We supply parts to makers of palm-sized radio-controlled cars, aircraft and small robots.
They need a micro digital servo for steering and control surfaces, delivered with its output arm, and we want to make it ourselves.

1. Volume is 300,000 a year. Works cost is at most US$2.50 complete.
2. It belongs to the 1.7 g class, and weighs no more than 2.0 g with arm and lead, ready to fit.
3. It sits on an existing mount with two M1.4 screws 17.0 mm apart. The output axis is square to the mounting face and 3.55 mm from the midpoint, toward one screw.
4. The body drops into a bay 15 by 6.5 mm, centred between the screws and open below. Keep within 22 mm over the mounting ends, 16 mm below the face and 11 mm above it with the arm fitted.
5. The arm takes a 0.6 mm link wire 5.2 mm from the axis. It must lift 0.144 kg there (7.4 mN·m) at 3.7 V for up to a second, and hold 2 mN·m steadily.
6. Speed is 60° in 0.05 s at 3.7 V, unloaded.
7. Pulses of 1 to 2 ms, every 20 ms, command 45° each way. A wrong signal must not swing the arm more than 80° either way.
8. It runs from one lithium cell, 2.8 to 4.2 V, and draws at most 0.25 A.
9. The lead is at least 90 mm long, with a three-way PicoBlade plug of 1.25 mm pitch.
10. Users fit the arm by hand, so the output must stand 10 N of push or pull along its axis.
11. Use is dry, from 0 to 40 °C. No sealing is needed.
12. We are a precision plastics moulder. Our small tools open and close in a straight line, without slides, and injection pressure is modest. Assembly is by hand, and a returned unit must open without damage.

**Design reasoning**

## What the load and the bay demand

Sizes are in mm. X runs along the mounting ears toward the output, Y through the thickness and Z up the output shaft. Zero is the middle of the ears' underside.

The link pulls with 7.4 / 5.2 = 1.4 N. The harder case is a stalled arm, where the teeth see everything the motor can give. Hand fitting adds 10 N along the shaft, which must not reach the position sensor.

The bay is 6.5 wide. A 6.0 body with walls near 0.5 leaves room for wheels of about 4.7, so no single mesh can give much reduction.

## Fitting a 10 mm motor into a short body

I choose a bought coreless motor, 4 in diameter and 10 long, giving 0.14 mN·m at stall and 35,000 rpm unloaded at 3.7 V.

| Choice | Taken | Alternative | Why the alternative loses |
|---|---|---|---|
| Motor attitude | upright, parallel to the output | lying along X, level with the sensor | motor and 4.5 sensor need 14.5 end to end; the bay leaves 14 inside 0.5 walls, and a right-angle mesh is needed too |
| Reduction | five meshes, 137:1 | four meshes on the same 3.0 centres, with wheels up to 4.7, 70:1 | 0.14 × 70 × 0.9⁴ = 6.4 mN·m, below 7.4 |
| Gear material | moulded plastic | brass | the output gear alone, about 50 mm³, would weigh 0.42 g instead of 0.07 and break the 2.0 g limit |
| Case | three parts stacked along Z | two halves split lengthwise | the split would run through the output bearing and a pin socket |

The extra mesh also carries the motor toward the far end. That leaves 8.4 between motor and end wall, enough for an 8.2 control board. With the motor meshing directly on the main pin, only about 6.6 would remain.

The upright motor reaches Z −13, while the rest of the body ends at −10.3. Only a tube and a wire duct follow it down, to −14.4. The lead can then turn down beside them.

## Five meshes on four axes

| Mesh | Teeth | Module | Wheel face |
|---|---|---|---|
| Motor to first gear | 9:20 | 0.15 | 0.7 |
| First to second | 9:30 | 0.15 | 0.6 |
| Second to third | 10:30 | 0.15 | 0.7 |
| Third to fourth | 11:29 | 0.15 | 1.5 |
| Fourth to output | 9:21 | 0.2 | 2.15 |

The last four gears alternate between a main pin and the sensor's shaft, 3.0 apart. The first gear hangs pinion down on its own pin, so its wheel shares a level with the third gear's wheel.

With 0.9 assumed for each greased mesh, stall torque is 0.14 × 137 × 0.9⁵ = 11.3 mN·m at 3.7 V and 8.5 at 2.8 V. A full 4.2 V cell would raise it to 12.8 and load the fourth gear's teeth to their yield, so the controller throttles the motor to what 3.7 V gives: on a full cell it is switched on for at most 3.7 / 4.2 = 88% of the time. Unloaded speed is 35,000 / 136.7 = 256 rpm, or 60° in 0.039 s once running.

The last mesh carries 7.4 / 2.1 = 3.5 N. A simple cantilever estimate, with all of it on one tooth's tip and 2.0 of face in contact, gives:

- Fourth gear's pinion: 6 × 3.5 × 0.30 / (2.0 × 0.35²) = 26 MPa, or 40 at stall. Moist nylon yields at about 45.
- Output wheel: 6 × 3.5 × 0.30 / (2.0 × 0.30²) = 35 MPa, or 54 at stall. Acetal yields at about 65.

All bearings are plain, which serves the cost aim. The pins are 0.5 hard-drawn stainless wire. At stall the main pin bends with about 490 MPa, which annealed wire would not stand.

## Keeping hand loads off the sensor

A bought potentiometer under the gear deck reads the output directly. The output gear slides on its flatted 0.7 shaft and floats 0.07 each way.

A push passes through a washer and the third gear into a deck step 1.25 thick. As a beam across the 5.0 room, the step bends with 10 × 5.0 / 4 ÷ (2.3 × 1.25² / 6) = 21 MPa. A pull lands on a collar in the top case.

A lug on the output gear meets shoulders at ±70°. The controller stops at ±60°, so the shoulders matter only when control fails.

## Parts for straight-opening tools

| Piece | Material | Process |
|---|---|---|
| Top case, middle case, bottom cover | PA6 | injection moulding |
| Motor pinion; second, third and fourth gears | PA6 | injection moulding |
| First gear, output gear | acetal | injection moulding |
| Horn (the output arm) | PA6 | injection moulding |
| Two gear pins | stainless steel 304 | cut from wire, tumbled |
| Control board | FR4 | etched, placed, reflowed |
| Insulating sheet | PET | die-cut |

At 300,000 a year, moulds pay for themselves and the work stays in-house. Nylon flows easily enough for the 0.5 walls and the long pinions at our injection pressure. Acetal goes where it can run against nylon in the two fastest meshes and the last. The two middle meshes are nylon on nylon, slower and greased.

Every undercut is cored along Z. Blades through windows in the deck form the sensor hooks' catching faces, and the lead notch gives access to the latch pocket. Each wheel has a small well that sinks the gate's scar.

Motor, potentiometer, screws, thrust washer and plug are bought.

## Wires and board

The board lies flat beside the motor, in a rebate of the middle case. Ridges on the cover's ribs crush to take up its thickness. Two motor wires rise through the duct. Three sensor wires lie in a slack loop, so the board can lift out. The lead's three 0.6 wires leave through a 2.0 by 1.6 notch, and an adhesive bead keeps bending off their solder.

## Bench order and reopening

1. Push both pins into the middle case. From below, bond and snap in the potentiometer, add its sheet, and press in the motor with its pinion on.
2. From above, grease and drop on the second, first, third and fourth gears, the washer and the output gear. Fit the top case and its 8 mm screw.
3. Thread the lead through the cover and solder it and the sensor wires to the board. Lay the board in and solder the motor wires.
4. Latch the cover, drive the 12 mm screw through to the top case, and fit the plug.

To reopen, remove the long screw and free the latch with a pin through the lead notch. The top screw then gives access to the gears. The bonded potentiometer stays with the middle case.

## Verdict on each need

| Need | Verdict |
|---|---|
| US$2.50 | not costed; moulded gears, plain bearings and a bought motor and sensor serve it. Prices of bought parts, moulding and bench time must be added up before release |
| 2.0 g | to be weighed; 1.8 g estimated |
| Mount | met: 1.6 holes 17.0 apart, axis at X 3.55 |
| Bay and heights | met: body 6.0 wide and 14.1 long with the latch pad; 20.0 over the ears, 14.4 below, 9.35 above with arm and screw |
| 0.6 link wire | met: 0.7 holes in the horn, 5.2 from the axis |
| 7.4 mN·m for a second | met by calculation at 3.7 V: 11.3 available; teeth at 26 MPa of 45 in nylon and 35 of 65 in acetal; 0.10² × 24 = 0.24 J in the second warms the 0.09 g rotor by about 7 °C; the throttle on a full cell is to be tested |
| 2 mN·m steady | to be tested; about 0.03 A in the motor |
| 60° in 0.05 s | to be tested; 0.044 s from rest estimated |
| 45° each way, safe end | to be tested: the stops stand at ±70°, but the teeth must survive a full-speed hit on them, and the controller's program is still to be written |
| 0.25 A | met by calculation, to be tested on quick reversals. Driven straight back from full speed, where it generates about 3.3 V itself, the motor would draw (4.2 + 3.3) / 24 = 0.31 A in each pulse from a full cell. So the controller first shorts the motor until the potentiometer shows a third of full speed, which makes reversals slightly slower; each pulse then draws at most (4.2 + 1.1) / 24 = 0.22 A. At stall the motor draws at most 4.2 / 24 = 0.18 A |
| Lead and plug | met: over 100 long, three-way PicoBlade |
| 10 N axial | met by calculation: deck 21 MPa, highest mean contact pressure about 14 MPa, against nylon's yield of about 45 |
| Dry, 0 to 40 °C | to be tested at both ends; there are no seals |
| Straight tools, hand assembly, reopening | tools and assembly met; reopening without damage to be tested, as the board's ridges are already crushed |

These weak spots are still open:

- Free play at the output is estimated at 3°. The brief sets no limit, so the buyer must be asked whether steering can bear it.
- The running fits need bores held to ±0.01, which trial shots must prove.
- There is no slip clutch, so a blow on the arm goes straight into the teeth. What blow it must survive is also a question for the buyer.
- The fourth gear keeps only about 10% in hand at stall, and that at room temperature. Nylon is weaker at 40 °C, so the throttle must be set lower before release; 11.3 against the 7.4 needed leaves room for that, but 0.044 s against the 0.05 allowed has room for only about a tenth less voltage. Any further cut must act only when the arm stalls.

design.py (build123d, millimetres) builds the pieces and their assembly, and ends with product, the parts list, where each made piece names the folder of its shop programs. Its other words: bodies: what moves as one, the first standing still; joins: how the copies of a body hold; joints: a tree, each at 0 in the pose drawn; stops: copies that meet at the end of a range; couples: gears, screws, belts and cables; cables: drawn only; order: each copy with the way it comes from, and how far; show: about six seconds of the product at work; stands: false if it is held, hung or bolted down; mounted: what a wall, door or bench holds; beside: lies by the product; in_place: wound, tied or threaded where it sits; yearly: how many are made in a year; spec: the ratings, loads, sizes and flows of such a product; drives: what moves each axis; tools: tool points with their payload. Part 1 of 2:

FILE: design.py
"""1.7 g digital micro servo: three-part case, coreless motor, five spur meshes, potentiometer and control board."""

import math
from functools import cache

from build123d import *


# The servo's own frame: X along the ears toward the output, Y through the thickness,
# Z up the output shaft, zero in the middle of the ears' underside.
FOOT = (Align.CENTER, Align.CENTER, Align.MIN)
HEAD = (Align.CENTER, Align.CENTER, Align.MAX)


def polar(centre, radius, angle):
    return (centre[0] + radius * math.cos(math.radians(angle)), centre[1] + radius * math.sin(math.radians(angle)))


# ---- Case
LENGTH, WIDTH, CORNER_R = 13.5, 6.0, 0.3
TOP_H, MIDDLE_H, BOTTOM_H, HOUSING_H = 5.6, 6.0, 4.3, 4.1
WALL, INNER_R = 0.5, 0.15
DRAFT = 0.5
LEAD_IN = 0.1  # chamfer at bores and spigots
SLOPE = math.tan(math.radians(DRAFT))
END, SIDE = LENGTH / 2, WIDTH / 2
ROOM_END, ROOM_SIDE = END - WALL, SIDE - WALL
SEAM_Z = -MIDDLE_H
BASE_Z = SEAM_Z - BOTTOM_H
HOUSING_Z = BASE_Z - HOUSING_H

# ---- Ears and lid
EAR_SPAN, EAR_SHOULDER, EAR_T, EAR_PITCH, EAR_HOLE_D, EAR_ROOT_R = 20.0, 17.7, 0.8, 17.0, 1.6, 0.2
LID_LENGTH, LID_WIDTH, EDGE_R = 11.8, 5.2, 0.1
MOTOR_BEVEL_Z, OUTPUT_BEVEL_Z = 4.4, 5.1
LEDGE_Z, LEDGE_LOW_Z = 5.35, 4.15
GROOVE_X, GROOVE_W, GROOVE_DEPTH = 0.25, 0.55, 0.2
BOSS_D, BOSS_H = 1.7, 0.3
RING_D, RING_H = 3.7, 0.1
DIMPLE_AT, DIMPLE_D, DIMPLE_DEPTH, PIP_D, CRATER_D = (-0.9, -1.05), 1.4, 0.15, 0.8, 0.4

# ---- Fits
# Bores, journal and teeth are moulded to +-0.01 and centre distances to +-0.02, with the nylon case at room humidity; its walls may stray by 0.1.
PRESS, SLIP, PLAY, JOURNAL_PLAY = 0.02, 0.02, 0.02, 0.03  # on the diameter
GAP, ROOM = 0.05, 0.15
CRUSH, CRUSH_RIB_R = 0.045, 0.1  # how far a crush rib stands into what it grips

# ---- Gear train
# A row a mesh, from the motor on: module, pinion teeth and wheel teeth; 137:1 in all.
# The involutes end at the round roots, and keep a pair of teeth in contact with all play and the centres' tolerance taken up.
MESHES = [(0.15, 9, 20), (0.15, 9, 30), (0.15, 10, 30), (0.15, 11, 29), (0.2, 9, 21)]
PRESSURE_ANGLE, SHIFT = 20, 0.3  # the pinions' profile shift; the wheels take its negative
PINION_ADDENDUM, WHEEL_ADDENDUM, TIP_CLEARANCE, ROOT_RISE, BACKLASH = 1.0, 1.05, 0.2, 0.75, 0.1  # in modules
CENTRES = [m * (pinion + wheel) / 2 for m, pinion, wheel in MESHES]
WHEEL_T = [0.7, 0.6, 0.7, 1.5, 2.15]
GEAR_GAP, HUB_H, SEAT_H, END_PLAY = 0.25, 0.1, 0.15, 0.1
WELL_D, WELL_DEPTH, WELL_R = 0.5, 0.2, [0.8, 1.3, 1.35, 1.3, 1.2]  # a well in each wheel's face sinks the gate's scar
DECK_Z = -1.8
CEILING_Z = DECK_Z - WALL
# The wheels stand on four levels. The first gear hangs pinion down, with its wheel beside the third.
LEVELS = [DECK_Z + SEAT_H + sum(WHEEL_T[1:k + 1]) + k * GEAR_GAP for k in range(4)]
WHEEL_Z = [LEVELS[1], *LEVELS]
WHEEL_TOP_Z = [z + t for z, t in zip(WHEEL_Z, WHEEL_T)]
OUTPUT_FLOAT = 0.07  # each way from the middle: a push lands on the washer, a pull on the top case's collar
OUTPUT_Z = WHEEL_Z[4] + OUTPUT_FLOAT
WASHER_D, WASHER_T = 1.3, 0.1
GEAR_H = [WHEEL_TOP_Z[0] - DECK_Z, WHEEL_Z[3] - WHEEL_Z[1], WHEEL_Z[4] - WASHER_T - WHEEL_Z[2], WHEEL_TOP_Z[4] + HUB_H - WHEEL_Z[3]]
WHEEL_GAP = 0.18  # from each wheel's tips to the walls
WHEEL_ROOM_R = [m * (wheel / 2 + WHEEL_ADDENDUM - SHIFT) + WHEEL_GAP for m, _, wheel in MESHES]
PINION_H, PINION_FLANGE_D, PINION_FLANGE_T = 1.6, 2.0, 0.4
PINION_Z = WHEEL_Z[0] - GEAR_GAP - PINION_FLANGE_T

# ---- Axes
OUTPUT_INSET, FIRST_PIN_BEARING, MOTOR_BEARING = 3.2, 166, 211
OUTPUT_AT = (END - OUTPUT_INSET, 0.0)
MAIN_PIN_AT = polar(OUTPUT_AT, CENTRES[4], 180)
FIRST_PIN_AT = polar(MAIN_PIN_AT, CENTRES[1], FIRST_PIN_BEARING)  # under the lid's boss
MOTOR_AT = polar(FIRST_PIN_AT, CENTRES[0], MOTOR_BEARING)  # in the housing
AXES = [MOTOR_AT, FIRST_PIN_AT, MAIN_PIN_AT, OUTPUT_AT, MAIN_PIN_AT, OUTPUT_AT]
PIN_D, PIN_L, PIN_Z, PIN_BOSS_D, GEAR_SEAT_D = 0.5, 7.6, -2.7, 1.2, 1.4
SOCKET_D, FUNNEL_D, FUNNEL_H = 1.6, 0.9, 0.4  # the first pin's socket in the top case
FIRST_SOCKET_Z, MAIN_SOCKET_Z = WHEEL_TOP_Z[3] + END_PLAY + GEAR_GAP, WHEEL_Z[3] + GEAR_H[3] + END_PLAY

# ---- Output gear
SPLINE_D, SPLINE_ROOT_D, SPLINE_TEETH, SPLINE_H = 3.0, 2.78, 25, 1.7
SPLINE_UNDER = 0.01  # the teeth lie just inside the journal
TIP_D, TIP_H = 1.7, 0.7
TIP_BORE_D, TIP_BORE_DEPTH = 0.8, 3.0
THRUST_D, THRUST_H = 3.5, 0.15
# Pulses of 1 to 2 ms give +-45, and the controller goes no further than TRAVEL. It brakes from full speed within 7 degrees, short of the stops.
TRAVEL, STOP = 60, 70
LUG_R, LUG_ANGLE, LUG_H, COLLAR_R = 2.05, 40, 0.8, 2.35
COLLAR_Z = OUTPUT_Z + WHEEL_T[4] + THRUST_H + OUTPUT_FLOAT

# ---- Screws
SCREW_D, SCREW_PITCH, SCREW_HEAD_D, SCREW_HEAD_H = 0.8, 0.25, 1.6, 0.6
TOP_SCREW_L, BOTTOM_SCREW_L = 8.0, 12.0
SCREW_CLEAR_D, SCREW_PILOT_D, SCREW_TIP_ROOM, COLUMN_D, WIDE_COLUMN_D = 0.9, 0.64, 0.6, 1.4, 1.6
TOP_SCREW_AT = (5.95, -2.15)
BOTTOM_SCREW_AT = (-TOP_SCREW_AT[0], -TOP_SCREW_AT[1])
SCREW_SEAT_D, SCREW_SINK = 1.45, 0.25
TOP_PILOT_DEPTH = TOP_SCREW_L - TOP_H + SCREW_TIP_ROOM

# ---- Motor and potentiometer
MOTOR_D, MOTOR_L, MOTOR_SHAFT_D, MOTOR_FLAT, MOTOR_Z = 4.0, 10.0, 0.6, 0.2, -3.0
MOTOR_TAG_Y, MOTOR_TAG_X, MOTOR_TAG_H = 0.5, 0.9, 0.5
TAG_T, TAG_W = 0.15, 0.4
MOTOR_CAP_T, MOTOR_SEAT_H, PINION_HOLE_D = 0.8, 2.5, 2.4
POT_D, POT_H, POT_SHAFT_D, POT_FLAT, JAW_L = 4.5, 1.7, 0.7, 0.22, 1.0
POT_TAB_W, POT_TAB_R, POT_TAB_T, POT_TAG_R, POT_TAG_PITCH, POT_TAG_H = 2.4, 3.0, 0.8, 2.7, 0.8, 0.45
POT_FRONT_T, WIPER_D, WIPER_T, WIPER_FLOAT = 0.6, 3.1, 0.4, 0.15
POT_BACK_Z = CEILING_Z - POT_H
# The output gear slides on the shaft's flat. Two short ribs take the slack out of the flat, and slip at about 3 N.
POT_GRIP, FLAT_RUN_ON, SLIDE_RIB, SLIDE_RIB_L = 2.5, 0.3, 0.02, 0.5
HOOK_BEARINGS, HOOK_W, HOOK_T, HOOK_BARB, HOOK_NOSE, HOOK_WINDOW = (45, 225), 0.8, 0.3, 0.25, 0.4, 0.6
HOOK_R, HOOK_Z = POT_D / 2 + SLIP, POT_BACK_Z - SLIP
SHEET_D, SHEET_T = 3.8, 0.1
SLACK_R, SLACK_PITCH = 1.5, 0.33  # the potentiometer's wires lie in a loop, so that the board lifts out

# ---- Locating lips, latch and lead notch
LIP_T, LIP_H, LIP_L, LIP_PLAY = 0.45, 0.7, 1.15, 0.02
PAD_W, PAD_H, PAD_RUN_OUT, NOTCH_W, NOTCH_H = 3.0, 0.6, 0.9, 2.0, 1.6
BAND_W, BAND_DEPTH = 3.4, 0.1
TONGUE_W, TONGUE_T, TONGUE_L, BARB, BARB_H = 1.6, 0.3, 3.0, 0.4, 0.55  # it strains under 3% as it latches; a pin through the notch frees it
TONGUE_Z = SEAM_Z - TONGUE_L
TONGUE_X = END - BAND_DEPTH
BARB_Z = TONGUE_Z + BARB_H

# ---- Motor housing
HOUSING_D = 5.1
DUCT_W, DUCT_X = 3.2, -0.9
SCALLOP_D, SLIT_W, SLIT_SHORT, DUCT_SLIT_X, DUCT_SLIT_W = 1.85, 0.85, 0.3, -2.1, 0.3
HOUSING_BORE_D, LEDGE_BORE_D, HOUSING_LEAD_IN = 4.2, 3.4, 0.25  # the bore clears the motor, which only the middle case locates

# ---- Control board
BOARD_L, BOARD_W, BOARD_T, BOARD_CORNER_R = 8.2, 4.9, 0.6, 0.5
BOARD_X, BOARD_SINK, BOARD_SIDE_PLAY, BOARD_END_PLAY = 2.05, 0.4, 0.15, 0.1  # it lies so deep in a rebate of the middle case
BOARD_Z = SEAM_Z + BOARD_SINK - BOARD_T
RIB_W, RIDGE_W, RIDGE_H = 0.6, 0.3, 0.2  # ridges on the cover's ribs crush by up to 0.15, for a board 0.1 too thick
RIBS = [(-1.0, 0.35), (ROOM_END - RIB_W / 2, 0.5)]  # X, and how far each stands off the side wall
POST_W, TAB_H = 0.5, 0.6
POST_Y = ROOM_SIDE - LIP_PLAY - POST_W / 2
CORNER_POST = (LIP_PLAY + POST_W / 2 - ROOM_END, -POST_Y)
END_STOP_X = BOARD_X - BOARD_L / 2 - BOARD_END_PLAY - POST_W / 2
LEAD_HOLE_D = 0.4
LEAD_PADS = [(2.75, -1.14), (2.75, 0.0), (2.75, 1.14)]  # ground, supply, signal
POT_PADS = [(-3.3, -1.73), (-3.3, 0.3), (-3.3, 1.0)]  # ground, wiper, supply
MOTOR_PADS = [(-3.2, -1.0), (-3.2, 0.0)]

# ---- Lead and plug (Molex PicoBlade 51021, three ways)
LEAD_D, WIRE_D = 0.6, 0.3
LEAD_BEND_R, RELIEF_L, RELIEF_W, RELIEF_H = 1.8, 3.5, 1.1, 0.5
RIBBON_PITCH = LEAD_D + 0.02
RUN = [(8.5, 0.2, -9.7, 20), (10.3, 0.6, -9.8, 50), (12.8, 1.1, -9.7, 75)]  # X, Y, Z and twist of the ribbon between notch and coil
PLUG_PITCH, PLUG_L, PLUG_W, PLUG_T = 1.25, 3.95, 4.2, 1.9
FLANGE_L, FLANGE_W, FLANGE_T = 0.7, 5.5, 2.8
CAVITY_W, CAVITY_H, CAVITY_L, CAVITY_Z, CONTACT_X = 0.85, 1.1, 3.5, -0.95, 0.4
WING_L, WING_RAMP_X = 0.5, 1.15
WINDOW_X, WINDOW_L, LANCE_SLOT_W, ENTRY_W, ENTRY_H = 2.75, 0.9, 0.45, 0.45, 0.6
PLUG_AT, PLUG_TILT = (17.85, -6.9, 3.42), (15, 3, -8)
# The middle wire's coil, a row at the top of each turn: x, y, radius
COIL = [(15.5, 9.45, 1.8), (15.35, 7.45, 1.9), (15.3, 5.35, 2.0), (15.5, 3.1, 2.15), (15.45, 0.8, 2.1), (15.05, -1.1, 1.95), (14.8, -3.0, 1.85), (14.45, -4.85, 1.6), (14.5, -6.7, 1.5)]
COIL_Z, COIL_STEPS = 2.45, 8
LOOP = [(15.5, -5.6, 3.1), (15.7, -6.1, 2.2), (15.4, -6.7, 1.4), (14.4, -7.4, 1.0), (13.4, -7.9, 1.4), (13.0, -7.9, 2.4), (13.4, -7.6, 3.3), (14.6, -7.4, 3.6), (15.9, -7.6, 3.1)]

# ---- Horn, a fitting that comes loose with the servo
HORN_R, HORN_ARM_W, HORN_ARM_T, HORN_HUB_D, HORN_H = 6.9, 2.5, 0.8, 4.2, 2.5
HORN_HOLE_R, HORN_HOLE_D, HORN_SOCKET_H = 5.2, 0.7, 1.4
HORN_SCREW_D, HORN_SCREW_L, HORN_HEAD_D, HORN_HEAD_H, HORN_FLANGE_D, HORN_FLANGE_T = 1.0, 2.5, 2.4, 0.95, 2.9, 0.2
HORN_AT = (-21.0, -6.0)


def level(z):
    return Plane.XY.offset(z)


def gear_outline(module, teeth, shift, addendum, dedendum):
    """Involute teeth with round roots, the first on +X; each flank is two arcs through five points of the involute."""
    alpha = math.radians(PRESSURE_ANGLE)
    pitch_r = module * teeth / 2
    base_r, tip_r, root_r = pitch_r * math.cos(alpha), pitch_r + module * (addendum + shift), pitch_r - module * (dedendum - shift)
    thickness = module * (math.pi / 2 + 2 * shift * math.tan(alpha) - BACKLASH / 2)
    foot_r = root_r + module * ROOT_RISE
    start_r = max(base_r, foot_r)
    radii = [foot_r, *(start_r + share * (tip_r - start_r) for share in (0, 0.12, 0.33, 0.65, 1))]

    def half_angle(r):
        roll = math.acos(min(1, base_r / r))
        return math.degrees(thickness / (2 * pitch_r) + math.tan(alpha) - alpha - math.tan(roll) + roll)

    def flank(centre, side):
        return [polar((0, 0), r, centre + side * half_angle(r)) for r in radii]

    with BuildSketch() as outline:
        with BuildLine():
            for k in range(teeth):
                centre, following = 360 * k / teeth, 360 * (k + 1) / teeth
                rising, falling = flank(centre, -1), flank(centre, 1)
                for foot, *involute in (rising, falling):
                    if foot_r < base_r:
                        Line(foot, involute[0])
                    ThreePointArc(*involute[:3])
                    ThreePointArc(*involute[2:])
                Line(rising[-1], falling[-1])
                ThreePointArc(falling[0], polar((0, 0), root_r, (centre + following) / 2), flank(following, -1)[0])
        make_face()
    return outline.sketch


def pinion_outline(mesh):
    module, teeth, _ = MESHES[mesh]
    return gear_outline(module, teeth, SHIFT, PINION_ADDENDUM, WHEEL_ADDENDUM + TIP_CLEARANCE)


def wheel_outline(mesh):
    module, _, teeth = MESHES[mesh]
    return gear_outline(module, teeth, -SHIFT, WHEEL_ADDENDUM, PINION_ADDENDUM + TIP_CLEARANCE)


def spline_outline(play=0.0):
    """Rounded teeth and gaps of one width."""
    step = 360 / SPLINE_TEETH
    middle_d = (SPLINE_D + SPLINE_ROOT_D) / 2
    with BuildSketch() as outline:
        with BuildLine():
            for k in range(2 * SPLINE_TEETH):
                crest_d = SPLINE_ROOT_D if k % 2 else SPLINE_D
                ThreePointArc(*[polar((0, 0), (d + play) / 2, (k + part) * step / 2) for d, part in ((middle_d, -0.5), (crest_d, 0), (middle_d, 0.5))])
        make_face()
    return outline.sketch


def flatted_outline(d, flat, oversize=0.0):
    """A shaft's section, with a flat at that distance from its axis."""
    with BuildSketch() as outline:
        Circle((d + oversize) / 2)
        with Locations((flat + oversize / 2, 0)):
            Rectangle(d, d, align=(Align.MIN, Align.CENTER), mode=Mode.SUBTRACT)
    return outline.sketch


def gripping_bore(d, flat):
    """The bore for a flatted shaft; three crush ribs take up the moulding's scatter, so that it has no backlash."""
    stand_off = CRUSH_RIB_R - CRUSH
    with BuildSketch() as outline:
        add(flatted_outline(d, flat, -PRESS))
        with Locations((-d / 2 - stand_off, 0), *[(flat + stand_off, sign * d / 6) for sign in (1, -1)]):
            Circle(CRUSH_RIB_R, mode=Mode.SUBTRACT)
    return outline.sketch


def sector_outline(radius, angle):
    with BuildSketch() as outline:
        with BuildLine():
            arc = CenterArc((0, 0), radius, -angle / 2, angle)
            Polyline(arc @ 1, (0, 0), arc @ 0)
        make_face()
    return outline.sketch


def drafted_profile(points, width):
    """A side profile (X, Z) drawn across Y, its broad faces leaning in from Z = 0."""
    with BuildPart() as prism:
        with BuildSketch(Plane.XZ):
            Polygon(*points, align=None)
        extrude(amount=width / 2, both=True)
        with BuildSketch():
            Rectangle(EAR_SPAN, width)
        extrude(amount=TOP_H + 1, taper=DRAFT, mode=Mode.INTERSECT)
    return prism.part


def broad_face_edges(part):
    faces = part.faces().sort_by(Axis.Y)
    return [edge for face in (faces[0], faces[-1]) for edge in face.edges() if edge.center().Z > 0.01]


def leaning(x, z):
    """A point of an end wall that stands at x on Z = 0."""
    return (x - math.copysign(z * SLOPE, x), z)


def bevel_x(z):
    """Where the bevel at the motor end passes height z."""
    foot = leaning(-END, MOTOR_BEVEL_Z)[0]
    return foot + (-LID_LENGTH / 2 - foot) * (z - MOTOR_BEVEL_Z) / (TOP_H - MOTOR_BEVEL_Z)


@cache
def top_case_skin():
    motor_end = [leaning(-END, MOTOR_BEVEL_Z), (-END, 0), (END, 0)]
    with BuildPart() as shoulders:
        add(drafted_profile([*motor_end, leaning(END, LEDGE_LOW_Z), (0, LEDGE_Z), (bevel_x(LEDGE_Z), LEDGE_Z)], WIDTH))
        fillet(broad_face_edges(shoulders.part), CORNER_R)
    with BuildPart() as lid:
        add(drafted_profile([*motor_end, leaning(END, OUTPUT_BEVEL_Z), (LID_LENGTH / 2, TOP_H), (-LID_LENGTH / 2, TOP_H)], LID_WIDTH + 2 * TOP_H * SLOPE))
        fillet(broad_face_edges(lid.part), EDGE_R)
    with BuildPart() as ears:
        with BuildSketch():
            with BuildLine():
                for sign in (1, -1):
                    ThreePointArc((sign * EAR_SHOULDER / 2, -SIDE), (sign * EAR_SPAN / 2, 0), (sign * EAR_SHOULDER / 2, SIDE))
                    Line((-EAR_SHOULDER / 2, sign * SIDE), (EAR_SHOULDER / 2, sign * SIDE))
            make_face()
        extrude(amount=EAR_T, taper=DRAFT)
        fillet(ears.faces().sort_by(Axis.Z)[-1].edges().filter_by(GeomType.LINE, reverse=True), EDGE_R)
        with BuildSketch(Plane.XZ):  # blends at the ears' roots
            root = leaning(END, EAR_T)[0] + EAR_ROOT_R
            with Locations((0, EAR_T)):
                Rectangle(2 * root, EAR_ROOT_R, align=(Align.CENTER, Align.MIN))
            with Locations((root, EAR_T + EAR_ROOT_R), (-root, EAR_T + EAR_ROOT_R)):
                Circle(EAR_ROOT_R, mode=Mode.SUBTRACT)
        extrude(amount=SIDE - CORNER_R - 0.05, both=True)
        with GridLocations(EAR_PITCH, 0, 2, 1):
            Hole(EAR_HOLE_D / 2)
    with BuildPart() as skin:
        add([shoulders.part, lid.part, ears.part])
        with Locations((*TOP_SCREW_AT, TOP_H)):
            Cylinder(SCREW_SEAT_D / 2, TOP_H - LEDGE_LOW_Z + CORNER_R, align=HEAD)
        with Locations((*FIRST_PIN_AT, TOP_H)):
            Cylinder(BOSS_D / 2, BOSS_H, align=FOOT)
        fillet(skin.faces().sort_by(Axis.Z)[-1].edges(), 1.5 * EDGE_R)
        with Locations((*OUTPUT_AT, TOP_H)):
            Cone(RING_D / 2, RING_D / 2 - RING_H, RING_H, align=FOOT)
        with BuildSketch(Plane.XZ):
            with Locations((GROOVE_X, TOP_H)):
                Trapezoid(GROOVE_W, GROOVE_DEPTH, 55, rotation=180, align=(Align.CENTER, Align.MIN))
        extrude(amount=SIDE, both=True, mode=Mode.SUBTRACT)
        with BuildSketch(level(TOP_H)):
            with Locations(DIMPLE_AT):
                Circle(DIMPLE_D / 2)
                Circle(PIP_D / 2, mode=Mode.SUBTRACT)
                Circle(CRATER_D / 2)
        extrude(amount=-DIMPLE_DEPTH, mode=Mode.SUBTRACT)
    return skin.part


@cache
def top_case_room():
    """The gear room with its holes."""
    roof = TOP_H - WALL
    with BuildPart() as wide:
        ends = [leaning(-ROOM_END, MOTOR_BEVEL_Z - 0.2), (-ROOM_END, 0), (ROOM_END, 0), leaning(ROOM_END, LEDGE_LOW_Z - WALL)]
        add(drafted_profile([*ends, (0, LEDGE_Z - WALL), (bevel_x(LEDGE_Z) + WALL, LEDGE_Z - WALL)], 2 * ROOM_SIDE))
        fillet(broad_face_edges(wide.part), INNER_R)
    with BuildPart() as narrow:  # under the lid
        motor_x, output_x = -LID_LENGTH / 2 + WALL, ROOM_END - EDGE_R
        ends = [leaning(motor_x, roof), (motor_x, 0), (output_x, 0), leaning(output_x, OUTPUT_BEVEL_Z - 0.2)]
        add(drafted_profile([*ends, (LID_LENGTH / 2 - 0.2, roof)], LID_WIDTH - 2 * WALL + 2 * TOP_H * SLOPE))
        fillet(broad_face_edges(narrow.part), INNER_R)
    with BuildPart() as room:
        add([wide.part, narrow.part])
        with Locations(OUTPUT_AT):  # the ledges stand back from the output wheel, and the lid's walls from its lug
            Cylinder(WHEEL_ROOM_R[4], COLLAR_Z, align=FOOT)
            Cylinder(LUG_R + ROOM, roof, align=FOOT)
        with BuildSketch():  # screw columns
            with Locations(TOP_SCREW_AT):
                Circle(COLUMN_D / 2)
            with Locations(BOTTOM_SCREW_AT):
                Circle(WIDE_COLUMN_D / 2)
        extrude(amount=TOP_H, taper=-DRAFT, mode=Mode.SUBTRACT)
        with Locations((*FIRST_PIN_AT, FIRST_SOCKET_Z)):  # pin sockets
            Cone(SOCKET_D / 2, SOCKET_D / 2 + 0.05, TOP_H - FIRST_SOCKET_Z, align=FOOT, mode=Mode.SUBTRACT)
        with Locations((*MAIN_PIN_AT, MAIN_SOCKET_Z)):
            Cylinder(GEAR_SEAT_D / 2, TOP_H - MAIN_SOCKET_Z, align=FOOT, mode=Mode.SUBTRACT)
        with BuildSketch(level(FIRST_SOCKET_Z)):  # half of the first socket runs on past the fourth wheel and keeps the first gear down
            with Locations(Location(FIRST_PIN_AT, FIRST_PIN_BEARING)):
                add(sector_outline(SOCKET_D / 2, 180))
                Circle(FUNNEL_D / 2, mode=Mode.SUBTRACT)
        extrude(amount=WHEEL_TOP_Z[0] + END_PLAY - FIRST_SOCKET_Z, mode=Mode.SUBTRACT)
        with Locations((GROOVE_X, 0, roof - GROOVE_DEPTH)):  # the roof follows the groove
            Box(2 * GROOVE_W, WIDTH, WALL, align=FOOT, mode=Mode.SUBTRACT)
        with BuildSketch(level(COLLAR_Z)):  # output bearing; its face takes a pull on the spline, and its ends are the stops
            with Locations(Location(OUTPUT_AT, 180)):
                add(sector_outline(COLLAR_R, 360 - 2 * STOP - LUG_ANGLE))
                Rectangle(CENTRES[4], 2 * WALL, align=(Align.MIN, Align.CENTER))
        extrude(amount=TOP_H - COLLAR_Z, mode=Mode.SUBTRACT)
        with Locations((*OUTPUT_AT, COLLAR_Z)):
            Cylinder((SPLINE_D + JOURNAL_PLAY) / 2, TOP_H + RING_H - COLLAR_Z, align=FOOT)
            Cone((SPLINE_D + JOURNAL_PLAY) / 2 + LEAD_IN, (SPLINE_D + JOURNAL_PLAY) / 2, LEAD_IN, align=FOOT)
        for at, mouth, mouth_d, funnel in ((FIRST_PIN_AT, FIRST_SOCKET_Z, FUNNEL_D, FUNNEL_H), (MAIN_PIN_AT, MAIN_SOCKET_Z, PIN_D + 2 * LEAD_IN, LEAD_IN)):
            with Locations((*at, mouth)):
                Cylinder((PIN_D + SLIP) / 2, PIN_Z + PIN_L + END_PLAY - mouth, align=FOOT)
                Cone(mouth_d / 2, (PIN_D + SLIP) / 2, funnel, align=FOOT)
        with Locations(TOP_SCREW_AT):
            Cylinder(SCREW_CLEAR_D / 2, TOP_H, align=FOOT)
        with Locations(BOTTOM_SCREW_AT):
            Cylinder(SCREW_PILOT_D / 2, BASE_Z + SCREW_SINK + BOTTOM_SCREW_L + SCREW_TIP_ROOM, align=FOOT)
    return room.part


def make_top_case():
    with BuildPart() as case:
        add(top_case_skin())
        add(top_case_room(), mode=Mode.SUBTRACT)
    return case.part


def rib_outline():
    """The four ribs between which the middle case and the cover hold the board."""
    with BuildSketch() as ribs:
        for x, stand_off in RIBS:
            with Locations((x, 0)):
                with GridLocations(0, 2 * ROOM_SIDE, 1, 2):
                    Rectangle(RIB_W, 2 * stand_off)
    return ribs.sketch


def board_rebate(z):
    """The room for the board's edges, from the seam to height z; its mouth is a lead-in."""
    with BuildPart() as rebate:
        with BuildSketch(Plane.YZ.offset(BOARD_X)):
            edge = BOARD_W / 2 + BOARD_SIDE_PLAY
            wall = [(edge + LEAD_IN, SEAM_Z), (edge, SEAM_Z + math.copysign(2 * LEAD_IN, z - SEAM_Z)), (edge, z)]
            Polygon(*wall, *[(-y, height) for y, height in wall[::-1]], align=None)
        extrude(amount=BOARD_L / 2 + BOARD_END_PLAY - SLIP, both=True)
    return rebate.part


def pot_hook():
    """One of the two hooks behind the potentiometer, on +X of its axis; the back of its nose is bevelled to swing clear of the case."""
    with BuildPart() as hook:
        with BuildSketch(Plane.XZ):
            tip, back = HOOK_R - HOOK_BARB, HOOK_R + HOOK_T
            Polygon((HOOK_R, CEILING_Z), (HOOK_R, HOOK_Z), (tip, HOOK_Z), (tip, HOOK_Z - LEAD_IN), (HOOK_R + GAP, HOOK_Z - HOOK_NOSE),
                    (back - LEAD_IN, HOOK_Z - HOOK_NOSE), (back, HOOK_Z), (back, CEILING_Z), align=None)
        extrude(amount=HOOK_W / 2, both=True)
    return hook.part


@cache
def middle_case_room():
    """The room under the deck, with the seats of motor, potentiometer and board."""
    height = CEILING_Z - SEAM_Z
    with BuildPart() as room:
        with BuildSketch(level(SEAM_Z)):
            RectangleRounded(2 * ROOM_END, 2 * ROOM_SIDE, 1.5 * INNER_R)
        extrude(amount=height, taper=DRAFT)
        fillet(room.faces().sort_by(Axis.Z)[-1].edges(), INNER_R)
        add(board_rebate(BOARD_Z + BOARD_T))
        with BuildSketch(level(BOARD_Z + BOARD_T)):  # the board's seat
            add(rib_outline())
        extrude(amount=CEILING_Z - BOARD_Z - BOARD_T, taper=-DRAFT, mode=Mode.SUBTRACT)
        with BuildSketch(level(SEAM_Z)):  # the board's end stops, a corner post and the long screw's column
            with Locations((END_STOP_X, ROOM_SIDE), (END_STOP_X, -ROOM_SIDE)):
                Rectangle(POST_W, 2 * (POST_W + LIP_PLAY))
            with Locations((-ROOM_END, -ROOM_SIDE)):
                Rectangle(2 * (POST_W + LIP_PLAY), 2 * (POST_W + LIP_PLAY))
            with Locations(BOTTOM_SCREW_AT):
                Circle(SCREW_CLEAR_D / 2 + WALL)
        extrude(amount=height, taper=-DRAFT, mode=Mode.SUBTRACT)
        with BuildSketch(level(MOTOR_Z - MOTOR_SEAT_H)):  # motor seat, filled into its corners
            with Locations(MOTOR_AT):
                Circle(MOTOR_D / 2 + WALL)
            with Locations((END_STOP_X, MOTOR_AT[1])):
                Rectangle(1.5 * MOTOR_D, MOTOR_D, align=(Align.MAX, Align.MAX))
            with Locations((BOTTOM_SCREW_AT[0], 0)):
                Rectangle(COLUMN_D, WIDTH)
        extrude(amount=CEILING_Z - MOTOR_Z + MOTOR_SEAT_H, taper=-DRAFT, mode=Mode.SUBTRACT)
        with BuildSketch(Plane.YZ.offset(OUTPUT_AT[0] - POT_TAB_R)):  # two jaws key the potentiometer's tab
            face, back = (POT_TAB_W + GAP) / 2, POT_TAB_W / 2 + WALL
            Polygon((face, CEILING_Z), (face, POT_BACK_Z + 2 * LEAD_IN), (face + 2 * LEAD_IN, POT_BACK_Z), (back, POT_BACK_Z), (back, CEILING_Z), align=None)
            mirror(about=Plane.YZ)
        extrude(amount=JAW_L / 2, both=True, mode=Mode.SUBTRACT)
        with Locations(*[Location(OUTPUT_AT, bearing) for bearing in HOOK_BEARINGS]):
            add(pot_hook(), mode=Mode.SUBTRACT)
        with Locations((*TOP_SCREW_AT, CEILING_Z)):
            Cylinder(WIDE_COLUMN_D / 2, CEILING_Z + TOP_PILOT_DEPTH + WALL, align=HEAD, mode=Mode.SUBTRACT)
        with Locations((*FIRST_PIN_AT, CEILING_Z), (*MAIN_PIN_AT, CEILING_Z)):
            Cylinder(PIN_BOSS_D / 2, CEILING_Z - MOTOR_Z + GAP, align=HEAD, mode=Mode.SUBTRACT)
        with BuildSketch(level(MOTOR_Z)):  # the motor's bore, with four crush ribs
            with Locations(MOTOR_AT):
                Circle((MOTOR_D - PRESS) / 2)
                with PolarLocations(MOTOR_D / 2 - CRUSH + 3 * CRUSH_RIB_R, 4, 45):
                    Circle(3 * CRUSH_RIB_R, mode=Mode.SUBTRACT)
        extrude(amount=-MOTOR_SEAT_H)
        with Locations((*MOTOR_AT, MOTOR_Z)):
            Cylinder(PINION_HOLE_D / 2, DECK_Z - MOTOR_Z, align=FOOT)
        with Locations((*MOTOR_AT, MOTOR_Z - MOTOR_SEAT_H)):
            Cone(MOTOR_D / 2 + 0.03, MOTOR_D / 2 - 1.5 * CRUSH, 3 * LEAD_IN, align=FOOT)
        with Locations((*OUTPUT_AT, CEILING_Z)):
            Cylinder((POT_SHAFT_D + PLAY) / 2, WALL, align=FOOT)
            Cone(POT_SHAFT_D / 2 + LEAD_IN, (POT_SHAFT_D + PLAY) / 2, LEAD_IN, align=FOOT)
    return room.part


@cache
def middle_case_skin():
    with BuildPart() as case:
        with BuildSketch(level(SEAM_Z)):
            RectangleRounded(LENGTH, WIDTH, CORNER_R)
        extrude(amount=MIDDLE_H, taper=DRAFT)
        with BuildSketch(level(SEAM_Z)):  # the band that the latch's shut-off leaves
            with Locations((TONGUE_X, 0)):
                Rectangle(1, BAND_W, align=(Align.MIN, Align.CENTER))
        extrude(amount=MIDDLE_H, taper=-DRAFT, mode=Mode.SUBTRACT)
        with BuildSketch():  # tray above the gear deck
            Rectangle(2 * (ROOM_END - LIP_PLAY - LIP_T), 2 * (ROOM_SIDE - LIP_PLAY - LIP_T))
            Rectangle(2 * (ROOM_END - LIP_L), 2 * (ROOM_SIDE - GAP))
            Rectangle(2 * (ROOM_END - GAP - BAND_DEPTH), 2 * (ROOM_SIDE - LIP_L))
            for at, radius in zip(AXES[1:3], WHEEL_ROOM_R):
                with Locations(at):
                    Circle(radius)
            with Locations(TOP_SCREW_AT, BOTTOM_SCREW_AT):
                Circle(WIDE_COLUMN_D / 2, mode=Mode.SUBTRACT)
        extrude(amount=DECK_Z, mode=Mode.SUBTRACT)
        step_z = WHEEL_Z[2] - GEAR_GAP
        with Locations(OUTPUT_AT):  # the walls and the screw's boss stand back from the third wheel
            Cylinder(WHEEL_ROOM_R[2], -step_z, align=HEAD, mode=Mode.SUBTRACT)
        with Locations((OUTPUT_AT[0] - POT_FLAT, 0, DECK_Z)):  # a step stiffens the deck, so that thrust doesn't bend it onto the potentiometer
            Box(ROOM_END - OUTPUT_AT[0] + POT_FLAT, 2 * ROOM_SIDE, step_z - DECK_Z, align=(Align.MIN, Align.CENTER, Align.MIN))
        with Locations((*OUTPUT_AT, DECK_Z)):
            Cylinder((POT_SHAFT_D + PLAY) / 2, step_z - DECK_Z, align=FOOT, mode=Mode.SUBTRACT)
        with BuildSketch():  # two corner lips locate the top case
            RectangleRounded(2 * (ROOM_END - LIP_PLAY), 2 * (ROOM_SIDE - LIP_PLAY), 1.5 * INNER_R)
            Rectangle(2 * (ROOM_END - LIP_PLAY - LIP_T), 2 * (ROOM_SIDE - LIP_PLAY - LIP_T), mode=Mode.SUBTRACT)
            Rectangle(2 * (ROOM_END - LIP_L), WIDTH, mode=Mode.SUBTRACT)
            Rectangle(LENGTH, 2 * (ROOM_SIDE - LIP_L), mode=Mode.SUBTRACT)
            with Locations(TOP_SCREW_AT, BOTTOM_SCREW_AT):
                Rectangle(2 * LIP_L, 2 * COLUMN_D, mode=Mode.SUBTRACT)
        extrude(amount=LIP_H)
        chamfer(case.edges().group_by(Axis.Z)[-1].filter_by(lambda e: abs(e.center().X) > ROOM_END - 0.15 or abs(e.center().Y) > ROOM_SIDE - 0.15), LEAD_IN)
        with Locations((*MAIN_PIN_AT, DECK_Z)):  # the second gear's seat
            Cylinder(GEAR_SEAT_D / 2, SEAT_H, align=FOOT)
        with BuildSketch(level(step_z)):  # the third gear's seat, which takes a push on the spline; it is cut back for the second wheel
            with Locations(OUTPUT_AT):
                Circle(POT_SHAFT_D / 2 + WALL + 0.1)
                Circle((POT_SHAFT_D + PLAY) / 2, mode=Mode.SUBTRACT)
            with Locations((OUTPUT_AT[0] - POT_FLAT, 0)):
                Rectangle(POT_D, POT_D, align=(Align.MAX, Align.CENTER), mode=Mode.SUBTRACT)
        extrude(amount=GEAR_GAP)
        with BuildSketch(level(HOOK_Z)):  # windows in the deck, through which the hooks' barbs are cored
            with Locations(OUTPUT_AT):
                with PolarLocations(HOOK_R, 2, HOOK_BEARINGS[0]):
                    Rectangle(HOOK_WINDOW, HOOK_W + 2 * LEAD_IN, align=(Align.MAX, Align.CENTER))
        extrude(amount=step_z - HOOK_Z, mode=Mode.SUBTRACT)
        with BuildSketch(level(SEAM_Z)):  # the end stops and the post run on as tabs that locate the cover
            with Locations(CORNER_POST):
                RectangleRounded(POST_W, POST_W, 1.4 * INNER_R)
            with Locations((END_STOP_X, POST_Y), (END_STOP_X, -POST_Y)):
                Rectangle(POST_W, POST_W)
        extrude(amount=-TAB_H)
        chamfer(case.edges().group_by(Axis.Z)[0], LEAD_IN)
        with BuildSketch(Plane.XZ):  # latch tongue and barb
            Polygon((TONGUE_X - TONGUE_T, SEAM_Z), (TONGUE_X - TONGUE_T, TONGUE_Z), (TONGUE_X - 0.05, TONGUE_Z), (TONGUE_X + BARB, BARB_Z - 0.05), (TONGUE_X + BARB, BARB_Z), (TONGUE_X, BARB_Z), (TONGUE_X, SEAM_Z), align=None)
        extrude(amount=TONGUE_W / 2, both=True)
        for at, mouth in ((FIRST_PIN_AT, DECK_Z), (MAIN_PIN_AT, WHEEL_Z[1])):  # the pins push into these holes without play, and the top case keeps them in
            with Locations((*at, mouth)):
                Cylinder(PIN_D / 2, mouth - PIN_Z, align=HEAD, mode=Mode.SUBTRACT)
                Cone(PIN_D / 2, PIN_D / 2 + LEAD_IN, LEAD_IN, align=HEAD, mode=Mode.SUBTRACT)
        with Locations(TOP_SCREW_AT):
            Cylinder(SCREW_PILOT_D / 2, TOP_PILOT_DEPTH, align=HEAD, mode=Mode.SUBTRACT)
        with Locations(BOTTOM_SCREW_AT):
            Cylinder(SCREW_CLEAR_D / 2, MIDDLE_H, align=HEAD, mode=Mode.SUBTRACT)
    return case.part


def make_middle_case():
    with BuildPart() as case:
        add(middle_case_skin())
        add(middle_case_room(), mode=Mode.SUBTRACT)
    return case.part


@cache
def bottom_cover_skin():
    with BuildPart() as duct:
        with BuildSketch(level(BASE_Z + WALL)):
            with Locations(MOTOR_AT):
                RectangleRounded(DUCT_X - MOTOR_AT[0], DUCT_W, CORNER_R, align=(Align.MIN, Align.CENTER))
        extrude(amount=-HOUSING_H - WALL, taper=DRAFT)
        fillet(duct.faces().sort_by(Axis.Z)[0].edges(), 2 * EDGE_R)
    with BuildPart() as tube:
        with Locations((*MOTOR_AT, HOUSING_Z)):
            Cone(HOUSING_D / 2 - (HOUSING_H + WALL) * SLOPE, HOUSING_D / 2, HOUSING_H + WALL, align=FOOT)
        fillet(tube.faces().sort_by(Axis.Z)[0].edges(), 2.5 * EDGE_R)
    with BuildPart() as pad:
        with BuildSketch(level(SEAM_Z)):
            with Locations((END, 0)):
                RectangleRounded(2 * PAD_H, PAD_W, 2 * EDGE_R)
        extrude(amount=-BOTTOM_H, taper=DRAFT)
        with BuildSketch(Plane.XZ):  # the pad runs out toward the base
            Polygon((END - CORNER_R, BASE_Z), (END + PAD_H, BASE_Z), (END + PAD_H, BASE_Z + PAD_RUN_OUT), align=None)
        extrude(amount=PAD_W, both=True, mode=Mode.SUBTRACT)
    with BuildPart() as skin:
        with BuildSketch(level(SEAM_Z)):
            RectangleRounded(LENGTH, WIDTH, CORNER_R)
        extrude(amount=-BOTTOM_H, taper=DRAFT)
        fillet(skin.faces().sort_by(Axis.Z)[0].edges(), 2 * EDGE_R)
        add([duct.part, tube.part, pad.part])
        with BuildSketch(level(BASE_Z + SCREW_SINK)):  # the screw's seat, open to the corner, and a scallop down the housing for the driver
            with Locations(BOTTOM_SCREW_AT):
                Circle(SCALLOP_D / 2)
                Rectangle(SCALLOP_D, SCALLOP_D, align=(Align.MAX, Align.MIN))
        extrude(amount=-HOUSING_H - 1, taper=-DRAFT, mode=Mode.SUBTRACT)
        with Locations((ROOM_END - 0.1, 0, BASE_Z)):  # lead notch
            Box(2, NOTCH_W, NOTCH_H, align=(Align.MIN, Align.CENTER, Align.MIN), mode=Mode.SUBTRACT)
        with Locations((TONGUE_X - 0.1, 0, TONGUE_Z)):  # the barb's pocket, cored through the notch
            Box(BARB + 0.13, TONGUE_W + 2 * GAP, BARB_H + END_PLAY, align=(Align.MIN, Align.CENTER, Align.MIN), mode=Mode.SUBTRACT)
    return skin.part


@cache
def bottom_cover_room():
    """The room for the board, the motor's tail and its wires."""
    floor, tail, ledge = BASE_Z + WALL, HOUSING_Z + WALL, MOTOR_Z - MOTOR_L - ROOM
    duct_l, duct_w = DUCT_X - WALL - MOTOR_AT[0], DUCT_W - 2 * WALL
    with BuildPart() as funnel:  # leads the motor's tail into the bore and its wires into the duct
        with BuildSketch(level(floor)):
            with Locations(MOTOR_AT):
                Circle(HOUSING_BORE_D / 2 + HOUSING_LEAD_IN)
        extrude(amount=-WALL, taper=45)
        with BuildSketch(level(floor)):
            with Locations(MOTOR_AT):
                Rectangle(duct_l + HOUSING_LEAD_IN, duct_w + 2 * HOUSING_LEAD_IN, align=(Align.MIN, Align.CENTER))
        extrude(amount=-WALL, taper=45)
        with Locations((0, 0, floor)):
            Box(2 * (ROOM_END - HOUSING_LEAD_IN), 2 * (ROOM_SIDE - HOUSING_LEAD_IN), WALL, align=HEAD, mode=Mode.INTERSECT)
    with BuildPart() as room:
        with BuildSketch(level(SEAM_Z)):
            RectangleRounded(2 * ROOM_END, 2 * ROOM_SIDE, 1.5 * INNER_R)
        extrude(amount=floor - SEAM_Z, taper=DRAFT)
        fillet(room.faces().sort_by(Axis.Z)[0].edges(), INNER_R)
        add(funnel.part)
        with BuildSketch(level(SEAM_Z)):
            with Locations(BOTTOM_SCREW_AT):
                Circle(SCREW_CLEAR_D / 2 + WALL)
        extrude(amount=floor - SEAM_Z, taper=-DRAFT, mode=Mode.SUBTRACT)
        with Locations((*BOTTOM_SCREW_AT, floor + SCREW_SINK)):  # the pad behind the screw's seat stands solid in the funnel
            Cylinder(SCALLOP_D / 2 + WALL, SCREW_SINK + WALL, align=HEAD, mode=Mode.SUBTRACT)
        rib_top = BOARD_Z + CRUSH - RIDGE_H
        add(board_rebate(rib_top))
        with BuildSketch(level(rib_top)):  # ribs under the board, each with a crush ridge
            add(rib_outline())
        extrude(amount=floor - rib_top, mode=Mode.SUBTRACT)
        for x, stand_off in RIBS:
            with BuildSketch(Plane.XZ.offset(ROOM_SIDE), Plane.XZ.offset(-ROOM_SIDE)):
                with Locations((x - RIDGE_W / 3, rib_top)):
                    Trapezoid(RIDGE_W, RIDGE_H, 60, align=(Align.CENTER, Align.MIN))
            extrude(amount=stand_off, both=True, mode=Mode.SUBTRACT)
        with Locations((*MOTOR_AT, ledge)):  # a ledge under the motor's rim keeps it in its seat, and clears its tags however it is turned
            Cone(HOUSING_BORE_D / 2, HOUSING_BORE_D / 2 + (SEAM_Z - ledge) * SLOPE, SEAM_Z - ledge, align=FOOT)
            Cylinder(LEDGE_BORE_D / 2, ledge - tail, align=HEAD)
        with BuildSketch(level(floor)):  # wire duct
            with Locations(MOTOR_AT):
                Rectangle(duct_l, duct_w, align=(Align.MIN, Align.CENTER))
        extrude(amount=tail - floor, taper=DRAFT)
        with BuildSketch(level(floor + SCREW_SINK)) as slits:  # the housing's two slits
            with Locations(MOTOR_AT):
                toward = math.degrees(math.atan2(BOTTOM_SCREW_AT[1] - MOTOR_AT[1], BOTTOM_SCREW_AT[0] - MOTOR_AT[0]))
                Rectangle(math.dist(MOTOR_AT, BOTTOM_SCREW_AT) - SCALLOP_D / 2 + ROOM, SLIT_W, rotation=toward, align=(Align.MIN, Align.CENTER))
            with Locations((DUCT_SLIT_X, MOTOR_AT[1])):
                Rectangle(DUCT_SLIT_W, DUCT_W / 2 + LEAD_IN, align=(Align.CENTER, Align.MIN))
        extrude(amount=tail + SLIT_SHORT - floor - SCREW_SINK, taper=DRAFT)
        extrude(slits.sketch, amount=SEAM_Z - floor - SCREW_SINK, taper=-DRAFT)  # the wide one runs on up the screw's column as a groove, so that the core draws
        with BuildSketch(Plane.XZ):  # the tongue's way, with a lead-in for the barb
            way_x = TONGUE_X + SLIP
            Polygon((ROOM_END - 0.1, SEAM_Z), (ROOM_END - 0.1, TONGUE_Z), (way_x, TONGUE_Z), (way_x, SEAM_Z - 0.5), (way_x + BARB, SEAM_Z), align=None)
        extrude(amount=TONGUE_W / 2 + GAP, both=True)
        with Locations((*BOTTOM_SCREW_AT, SEAM_Z)):
            Cylinder(SCREW_CLEAR_D / 2, BOTTOM_H - SCREW_SINK, align=HEAD)
    return room.part


def make_bottom_cover():
    with BuildPart() as cover:
        add(bottom_cover_skin())
        add(bottom_cover_room(), mode=Mode.SUBTRACT)
    return cover.part


def make_motor_pinion():
    """It stands on the end of the shaft's flat, and its flange lies under the first wheel, so it can't walk off."""
    with BuildPart() as pinion:
        extrude(pinion_outline(0), amount=PINION_H, dir=(0, 0, 1))
        Cylinder(PINION_FLANGE_D / 2, PINION_FLANGE_T, align=FOOT)
        extrude(gripping_bore(MOTOR_SHAFT_D, MOTOR_FLAT), amount=PINION_H, dir=(0, 0, 1), mode=Mode.SUBTRACT)
        Cone(MOTOR_SHAFT_D / 2 + 0.04, MOTOR_FLAT - CRUSH, LEAD_IN, align=FOOT, mode=Mode.SUBTRACT)
    return pinion.part


def compound_gear(stage, shaft_d):
    """The wheel of one mesh under the pinion of the next, with a thrust hub on top."""
    module, teeth, _ = MESHES[stage + 1]
    root_r = module * (teeth / 2 + SHIFT - WHEEL_ADDENDUM - TIP_CLEARANCE)
    with BuildPart() as gear:
        extrude(wheel_outline(stage), amount=WHEEL_T[stage], dir=(0, 0, 1))
        extrude(pinion_outline(stage + 1), amount=GEAR_H[stage] - HUB_H, dir=(0, 0, 1))
        Cylinder(root_r - GAP, GEAR_H[stage], align=FOOT)
        with Locations((WELL_R[stage], 0)):
            Cone(WELL_D / 2 + GAP, WELL_D / 2, WELL_DEPTH, align=FOOT, mode=Mode.SUBTRACT)
        Hole((shaft_d + PLAY) / 2)
        Cone((shaft_d + PLAY) / 2 + LEAD_IN, (shaft_d + PLAY) / 2, LEAD_IN, align=FOOT, mode=Mode.SUBTRACT)
        with Locations((0, 0, GEAR_H[stage])):
            Cone((shaft_d + PLAY) / 2, (shaft_d + PLAY + LEAD_IN) / 2, LEAD_IN / 2, align=HEAD, mode=Mode.SUBTRACT)
    return gear.part


def make_first_gear():
    return compound_gear(0, PIN_D)


def make_second_gear():
    return compound_gear(1, PIN_D)


def make_third_gear():
    return compound_gear(2, POT_SHAFT_D)


def make_fourth_gear():
    return compound_gear(3, PIN_D)

def make_output_gear():
    spline_z = TOP_H - OUTPUT_Z
    top = spline_z + SPLINE_H + TIP_H
    with BuildPart() as gear:
        extrude(wheel_outline(4), amount=WHEEL_T[4], dir=(0, 0, 1))
        Cylinder(THRUST_D / 2, WHEEL_T[4] + THRUST_H, align=FOOT)
        with BuildSketch():  # stop lug; it runs down through two tooth gaps that never mesh, so that the gear leaves its mould
            add(sector_outline(LUG_R, LUG_ANGLE))
        extrude(amount=WHEEL_T[4] + LUG_H)
        Cylinder(SPLINE_D / 2, spline_z, align=FOOT)  # journal
        with BuildSketch(level(spline_z)):
            add(spline_outline(-SPLINE_UNDER))
        extrude(amount=SPLINE_H)
        Cylinder(TIP_D / 2, top, align=FOOT)
        fillet(gear.faces().sort_by(Axis.Z)[-1].edges(), 1.5 * EDGE_R)
        with Locations((0, 0, top)):
            CounterSinkHole(TIP_BORE_D / 2, TIP_BORE_D / 2 + LEAD_IN, TIP_BORE_DEPTH)
        with Locations((WELL_R[4], 0)):
            Cone(WELL_D / 2 + GAP, WELL_D / 2, WELL_DEPTH, align=FOOT, mode=Mode.SUBTRACT)
        extrude(flatted_outline(POT_SHAFT_D, POT_FLAT, SLIP), amount=POT_GRIP + FLAT_RUN_ON, dir=(0, 0, 1), mode=Mode.SUBTRACT)  # sliding bore
        Cone(POT_SHAFT_D / 2 + LEAD_IN, POT_FLAT - GAP, 2 * LEAD_IN, align=FOOT, mode=Mode.SUBTRACT)
        with Locations((POT_FLAT - SLIDE_RIB + CRUSH_RIB_R, 0, POT_GRIP + FLAT_RUN_ON)):
            with GridLocations(0, POT_SHAFT_D / 2, 1, 2):
                Cylinder(CRUSH_RIB_R, FLAT_RUN_ON + SLIDE_RIB_L, align=HEAD)
    return gear.part


def make_gear_pin():
    with BuildPart() as pin:
        Cylinder(PIN_D / 2, PIN_L, align=FOOT)
        chamfer(pin.edges().filter_by(GeomType.CIRCLE), LEAD_IN / 2)
    return pin.part


def make_thrust_washer():
    with BuildPart() as washer:
        Cylinder(WASHER_D / 2, WASHER_T, align=FOOT)
        Hole((POT_SHAFT_D + GAP) / 2)
    return washer.part


def make_motor_stator():
    """Shell, bearing tube with two bushes, magnet and brush cap; the front face lies on Z = 0."""
    can, bush = MOTOR_D / 2, MOTOR_SHAFT_D / 2 + 0.02
    shell, tube, magnet, magnet_end, cap = can - 0.22, 0.6, 1.3, -7.9, MOTOR_CAP_T - MOTOR_L
    with BuildPart() as stator:
        with BuildSketch(Plane.XZ):
            Polygon((bush, 0), (can - 0.15, 0), (can, -0.15), (can, 0.15 - MOTOR_L), (can - 0.15, -MOTOR_L), (0, -MOTOR_L), (0, cap), (shell, cap), (shell, -0.3), (tube, -0.3), (tube, -1.2),
                    (magnet, -1.2), (magnet, magnet_end), (bush, magnet_end), (bush, magnet_end + 0.9), (0.45, magnet_end + 0.9), (0.45, -0.9), (bush, -0.9), align=None)
        revolve(axis=Axis.Z)
        with Locations(*[(MOTOR_TAG_X, sign * MOTOR_TAG_Y, -MOTOR_L) for sign in (1, -1)]):  # solder tags
            Box(TAG_T, TAG_W, MOTOR_TAG_H, align=HEAD)
    return stator.part


def make_motor_rotor():
    """Flatted shaft, commutator and cup winding."""
    shaft, shoulder, foot = MOTOR_SHAFT_D / 2, PINION_Z - MOTOR_Z, MOTOR_CAP_T - MOTOR_L
    inner, outer, hub = 1.42, 1.66, -8.2
    with BuildPart() as rotor:
        with BuildSketch(Plane.XZ):
            Polygon((0, shoulder), (shaft, shoulder), (shaft, hub), (inner, hub), (inner, -0.9), (outer, -0.9), (outer, hub - 0.5),
                    (0.55, hub - 0.5), (0.55, foot + 0.3), (shaft, foot + 0.3), (shaft, foot), (0, foot), align=None)
        revolve(axis=Axis.Z)
        with BuildSketch(level(shoulder)):
            add(flatted_outline(MOTOR_SHAFT_D, MOTOR_FLAT))
        extrude(amount=PINION_H)
        chamfer(rotor.faces().sort_by(Axis.Z)[-1].edges(), LEAD_IN / 2)
    return rotor.part


def make_pot_body():
    """Track housing with its key tab and three solder tags; the front face lies on Z = 0."""
    with BuildPart() as pot:
        Cylinder(POT_D / 2, POT_H, align=HEAD)
        chamfer(pot.faces().sort_by(Axis.Z)[-1].edges(), 2 * LEAD_IN)
        with Locations((0, 0, -POT_H)):
            Box(POT_TAB_R, POT_TAB_W, POT_TAB_T, align=(Align.MAX, Align.CENTER, Align.MIN))
        with Locations((-POT_TAG_R, 0, -POT_H)):
            with GridLocations(0, POT_TAG_PITCH, 1, 3):
                Box(TAG_T, TAG_W, POT_TAG_H, align=HEAD)
        with Locations((0, 0, -POT_FRONT_T)):
            Cylinder(WIPER_D / 2 + 0.2, WIPER_T + 2 * WIPER_FLOAT, align=HEAD, mode=Mode.SUBTRACT)
        Cylinder(POT_SHAFT_D / 2 + SLIP, POT_FRONT_T, align=HEAD, mode=Mode.SUBTRACT)
    return pot.part


def make_pot_shaft():
    """Shaft with its sprung wiper; its flat runs on below the output gear, so that no shoulder takes thrust."""
    round_l = OUTPUT_Z - FLAT_RUN_ON - CEILING_Z
    with BuildPart() as shaft:
        with Locations((0, 0, -POT_FRONT_T - WIPER_FLOAT)):
            Cylinder(WIPER_D / 2, WIPER_T, align=HEAD)
            Cylinder(POT_SHAFT_D / 2, round_l + POT_FRONT_T + WIPER_FLOAT, align=FOOT)
        with BuildSketch(level(round_l)):
            add(flatted_outline(POT_SHAFT_D, POT_FLAT))
        extrude(amount=FLAT_RUN_ON + POT_GRIP)
        chamfer(shaft.faces().sort_by(Axis.Z)[-1].edges(), LEAD_IN / 2)
    return shaft.part


def make_insulating_sheet():
    with BuildPart() as sheet:
        Cylinder(SHEET_D / 2, SHEET_T, align=FOOT)
    return sheet.part


def make_control_board():
    with BuildPart() as board:
        with BuildSketch():
            RectangleRounded(BOARD_L, BOARD_W, BOARD_CORNER_R)
            with Locations(*LEAD_PADS):
                Circle(LEAD_HOLE_D / 2, mode=Mode.SUBTRACT)
        extrude(amount=BOARD_T)
    return board.part


def make_lead_relief():
    """A bead of adhesive that bonds the lead's insulation to the board and keeps bending off the solder."""
    with BuildPart() as bead:
        with BuildSketch():
            with Locations(LEAD_PADS[1]):
                SlotOverall(RELIEF_L, RELIEF_W, rotation=90)
        extrude(amount=-RELIEF_H)
        fillet(bead.faces().sort_by(Axis.Z)[0].edges(), 2 * EDGE_R)
        with Locations(*LEAD_PADS):
            Hole(LEAD_D / 2)
    return bead.part


def pan_screw(d, length, head_d, head_h, flange=None):
    """A thread-forming pan head screw with a cross recess; the head bears on Z = 0."""
    with BuildPart() as screw:
        Cylinder(head_d / 2, head_h, align=FOOT)
        fillet(screw.faces().sort_by(Axis.Z)[-1].edges(), 0.55 * head_h)
        if flange:
            Cylinder(flange[0] / 2, flange[1], align=FOOT)
        Cylinder(d / 2, length, align=HEAD)
        chamfer(screw.faces().sort_by(Axis.Z)[0].edges(), d / 5)
        for plane in (Plane.XZ, Plane.YZ):
            with BuildSketch(plane):
                Polygon((-0.36 * head_d, head_h), (-0.1 * head_d, 0.2 * head_h), (0.1 * head_d, 0.2 * head_h), (0.36 * head_d, head_h), align=None)
            extrude(amount=0.08 * head_d, both=True, mode=Mode.SUBTRACT)
        with Locations((0, 0, head_h)):
            Cone(0.06 * head_d, 0.2 * head_d, 0.7 * head_h, align=HEAD, mode=Mode.SUBTRACT)
    return screw.part


def make_top_screw():
    return pan_screw(SCREW_D, TOP_SCREW_L, SCREW_HEAD_D, SCREW_HEAD_H)


def make_bottom_screw():
    return pan_screw(SCREW_D, BOTTOM_SCREW_L, SCREW_HEAD_D, SCREW_HEAD_H)


def make_horn_screw():
    return pan_screw(HORN_SCREW_D, HORN_SCREW_L, HORN_HEAD_D, HORN_HEAD_H, (HORN_FLANGE_D, HORN_FLANGE_T))


def make_horn():
    with BuildPart() as horn:
        with BuildSketch(level(HORN_H)) as cross:
            for angle in (0, 90):
                RectangleRounded(2 * HORN_R, HORN_ARM_W, 0.4 * HORN_ARM_W, rotation=angle)
            fillet(cross.vertices().filter_by(lambda v: math.hypot(v.X, v.Y) < HORN_ARM_W), 1.0)
            with PolarLocations(HORN_HOLE_R, 4):
                Circle(HORN_HOLE_D / 2, mode=Mode.SUBTRACT)
        extrude(amount=-HORN_ARM_T)
        fillet(horn.faces().sort_by(Axis.Z)[-1].outer_wire().edges(), 1.5 * EDGE_R)
        Cylinder(HORN_HUB_D / 2, HORN_H - HORN_ARM_T, align=FOOT)
        Hole((TIP_D + GAP) / 2)
        extrude(spline_outline(-SPLINE_UNDER - PRESS), amount=HORN_SOCKET_H, dir=(0, 0, 1), mode=Mode.SUBTRACT)  # pushes on the output's spline with about 7 N
        Cone(SPLINE_D / 2 + LEAD_IN, SPLINE_ROOT_D / 2 - 0.05, 3 * LEAD_IN, align=FOOT, mode=Mode.SUBTRACT)
    return horn.part


def make_plug_housing():
    """The wires enter at X = 0; the lances lie in the face Z = 0."""
    back_top = (Align.MIN, Align.CENTER, Align.MAX)
    with BuildPart() as plug:
        Box(PLUG_L, PLUG_W, PLUG_T, align=back_top)
        fillet(plug.faces().sort_by(Axis.X)[-1].edges(), 1.5 * EDGE_R)
        with BuildSketch() as flange:  # its wings ramp into the body
            wing = [(0, FLANGE_W / 2), (WING_L, FLANGE_W / 2), (WING_RAMP_X, PLUG_W / 2)]
            Polygon(*[(x, -y) for x, y in wing], *wing[::-1], align=None)
            fillet(flange.vertices().filter_by(lambda v: abs(v.Y) > FLANGE_W / 2 - 0.01), 1.5 * EDGE_R)
        extrude(amount=-FLANGE_T)
        with Locations((FLANGE_L, 0, -PLUG_T)):
            Box(PLUG_L, FLANGE_W, FLANGE_T, align=back_top, mode=Mode.SUBTRACT)
        with GridLocations(0, PLUG_PITCH, 1, 3):
            with Locations((0, 0, CAVITY_Z)):
                Box(CAVITY_L, CAVITY_W, CAVITY_H, align=(Align.MIN, Align.CENTER, Align.CENTER), mode=Mode.SUBTRACT)
            with Locations((PLUG_L, 0, CAVITY_Z)):  # pin entries
                Box(1.0, ENTRY_W, ENTRY_H, mode=Mode.SUBTRACT)
            with Locations((WINDOW_X, 0, 0)):  # windows ahead of the lances
                Box(WINDOW_L, ENTRY_W, 1.0, mode=Mode.SUBTRACT)
        with BuildSketch(Plane.YZ.offset(PLUG_L)):  # the entries' lead-ins
            with Locations((0, CAVITY_Z)):
                with GridLocations(PLUG_PITCH, 0, 3, 1):
                    Rectangle(ENTRY_W + 3 * LEAD_IN, ENTRY_H + 3 * LEAD_IN)
        extrude(amount=-2 * LEAD_IN, taper=45, mode=Mode.SUBTRACT)
        tips = WINDOW_X - WINDOW_L / 2
        with BuildSketch():  # slots free the three lances at their sides and tips
            with Locations((WING_RAMP_X, 0)):
                with GridLocations(0, PLUG_PITCH, 1, 4):
                    Rectangle(tips - WING_RAMP_X, LANCE_SLOT_W, align=(Align.MIN, Align.CENTER))
            with Locations((tips, 0)):
                Rectangle(LANCE_SLOT_W / 2, FLANGE_W, align=(Align.MIN, Align.CENTER))
        extrude(amount=CAVITY_Z + CAVITY_H / 2, mode=Mode.SUBTRACT)
    return plug.part


def make_plug_contact():
    """Socket box and the tang that the lance catches; the wire enters at X = 0."""
    length = CAVITY_L - CONTACT_X
    with BuildPart() as contact:
        with BuildSketch(Plane.YZ):
            RectangleRounded(CAVITY_W - 0.02, CAVITY_H - 0.02, 0.25)
        extrude(amount=length)
        with Locations((length, 0, 0)):
            Box(2.4, 0.35, 0.5, mode=Mode.SUBTRACT)
        with Locations((WINDOW_X - CONTACT_X, 0, 0.3)):
            Box(WINDOW_L - 0.05, 0.3, -CAVITY_Z - 0.35, align=FOOT)
    return contact.part
